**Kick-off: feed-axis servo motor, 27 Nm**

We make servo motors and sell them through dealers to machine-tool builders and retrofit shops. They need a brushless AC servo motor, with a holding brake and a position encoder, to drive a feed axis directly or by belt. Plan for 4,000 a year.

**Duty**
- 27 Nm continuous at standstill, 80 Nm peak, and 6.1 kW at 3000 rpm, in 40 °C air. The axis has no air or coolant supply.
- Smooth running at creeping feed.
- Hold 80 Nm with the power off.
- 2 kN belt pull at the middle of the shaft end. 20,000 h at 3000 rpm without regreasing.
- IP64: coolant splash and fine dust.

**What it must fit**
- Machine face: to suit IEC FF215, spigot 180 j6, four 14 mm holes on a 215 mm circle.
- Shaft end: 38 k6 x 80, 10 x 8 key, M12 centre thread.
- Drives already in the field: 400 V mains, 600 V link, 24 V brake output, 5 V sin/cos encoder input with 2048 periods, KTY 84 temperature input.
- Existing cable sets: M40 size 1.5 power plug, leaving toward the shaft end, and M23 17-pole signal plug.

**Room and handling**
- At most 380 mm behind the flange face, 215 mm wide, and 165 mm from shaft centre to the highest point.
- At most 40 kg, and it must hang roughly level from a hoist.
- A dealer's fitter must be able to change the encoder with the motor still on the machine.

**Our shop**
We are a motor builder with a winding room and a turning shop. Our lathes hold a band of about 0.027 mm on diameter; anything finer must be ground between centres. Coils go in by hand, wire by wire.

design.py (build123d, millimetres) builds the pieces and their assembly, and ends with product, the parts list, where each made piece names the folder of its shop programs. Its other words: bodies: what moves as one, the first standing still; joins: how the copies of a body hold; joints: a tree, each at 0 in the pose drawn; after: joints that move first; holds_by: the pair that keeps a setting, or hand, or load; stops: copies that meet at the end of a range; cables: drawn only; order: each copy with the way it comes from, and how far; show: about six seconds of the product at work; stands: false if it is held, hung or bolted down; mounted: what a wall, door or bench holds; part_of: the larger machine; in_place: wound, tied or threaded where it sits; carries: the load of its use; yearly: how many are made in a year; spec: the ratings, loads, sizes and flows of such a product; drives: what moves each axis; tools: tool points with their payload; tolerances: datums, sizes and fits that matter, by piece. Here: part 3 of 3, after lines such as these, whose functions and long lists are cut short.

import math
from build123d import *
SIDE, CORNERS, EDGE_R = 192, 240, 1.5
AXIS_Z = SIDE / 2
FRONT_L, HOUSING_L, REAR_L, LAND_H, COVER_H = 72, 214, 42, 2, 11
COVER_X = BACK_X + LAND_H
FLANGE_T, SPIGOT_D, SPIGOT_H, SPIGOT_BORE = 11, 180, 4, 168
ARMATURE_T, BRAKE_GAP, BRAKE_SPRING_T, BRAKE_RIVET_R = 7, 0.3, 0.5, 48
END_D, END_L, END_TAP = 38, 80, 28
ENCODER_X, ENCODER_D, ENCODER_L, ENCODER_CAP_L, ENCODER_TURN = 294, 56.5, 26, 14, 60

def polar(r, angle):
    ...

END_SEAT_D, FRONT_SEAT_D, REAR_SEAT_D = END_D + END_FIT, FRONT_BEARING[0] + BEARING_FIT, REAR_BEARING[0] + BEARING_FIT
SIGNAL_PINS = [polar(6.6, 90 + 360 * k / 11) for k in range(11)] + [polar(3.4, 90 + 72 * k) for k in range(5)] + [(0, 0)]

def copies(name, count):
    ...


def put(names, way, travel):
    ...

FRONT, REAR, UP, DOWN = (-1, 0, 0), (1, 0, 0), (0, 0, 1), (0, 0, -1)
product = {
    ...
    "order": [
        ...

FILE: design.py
        put("@rear shield", REAR, 30), put(copies("Rear screw", 4), REAR, 70),
        put("Lead bush-1", UP, 15), put("Earth lock washer-1", UP, 15), put("Earth terminal-1", UP, 15), put("Earth washer-1", UP, 15), put("Earth screw-1", UP, 20),
        put("@hood", UP, 25), put(copies("Hood screw", 4), UP, 25),
        put("@encoder", REAR, 60), put("Encoder screw-1", REAR, 75), put(copies("Plate screw", 2), REAR, 50),
        put("@signal base", UP, 20), put(copies("Signal screw", 4), UP, 20), put(["Signal elbow-1", "Signal insert-1", *copies("Signal pin", len(SIGNAL_PINS))], UP, 20),
        {"put": ["Encoder plug-1"], "path": [[0, *polar(10, ENCODER_TURN)], [20, 0, 0]]},
        put("Encoder cap-1", REAR, 25),
        put("@cover", REAR, 20), put(copies("Cover screw", 4), REAR, 25),

        put("Rating plate-1", (0, -1, 0), 15), put(copies("Drive rivet", 2), (0, -1, 0), 15), put("Warning sign-1", (0, -1, 0), 15),
        put("Eye bolt-1", UP, 20), put("Lifting lug-1", REAR, 20), put("Lug screw-1", REAR, 25),
        put("Output key-1", UP, 15), put("Power cap-1", FRONT, 30), put("Signal cap-1", (0, -1, 0), 22),
    ],
    "show": [{"move": {"brake": BRAKE_GAP}, "seconds": 0.4}, {"move": {"shaft": 1080}, "seconds": 2.4}, {"move": {"shaft": 270}, "seconds": 1.8},
             {"move": {"shaft": 360}, "seconds": 0.8}, {"move": {"brake": 0}, "seconds": 0.4}],
    # the shaft end is k6 (DIN 748); the spigot is j6 (IEC 60072), opened by 0.003 at its lower limit for the lathe;
    # every spigot is gauged, and any under 179.989 rejected
    "tolerances": {"Shaft": {"features": [{"at": [END_SEAT_D / 2, 0, -END_L / 2], "size": "js6"}]},
                   "Front shield": {"features": [{"at": [SPIGOT_D / 2, 0, -SPIGOT_H / 2], "size": [-0.014, 0.014]}]}},
    "stands": False, "mounted": ["Front shield-1"], "part_of": "machine tool feed axis",
    "carries": [{"on": ["Shaft-1"], "newtons": 2000}],
    # about 32 kg with the brake; the watts are those at the shaft
    "spec": {"grams": 32000, "size": [COVER_X + COVER_H + END_L, SIDE, None], "volts": 400, "watts": 6100, "ip": 64,
             "mates": [["Front shield-1", "PCD 215"], ["Shaft-1", "M12"]],
             "loads": [{"joint": "shaft", "newton_metres": 80}, {"on": "Shaft-1", "newtons": 2000, "way": [0, 0, -1], "at": [-END_L / 2, 0, AXIS_Z]}]},
}
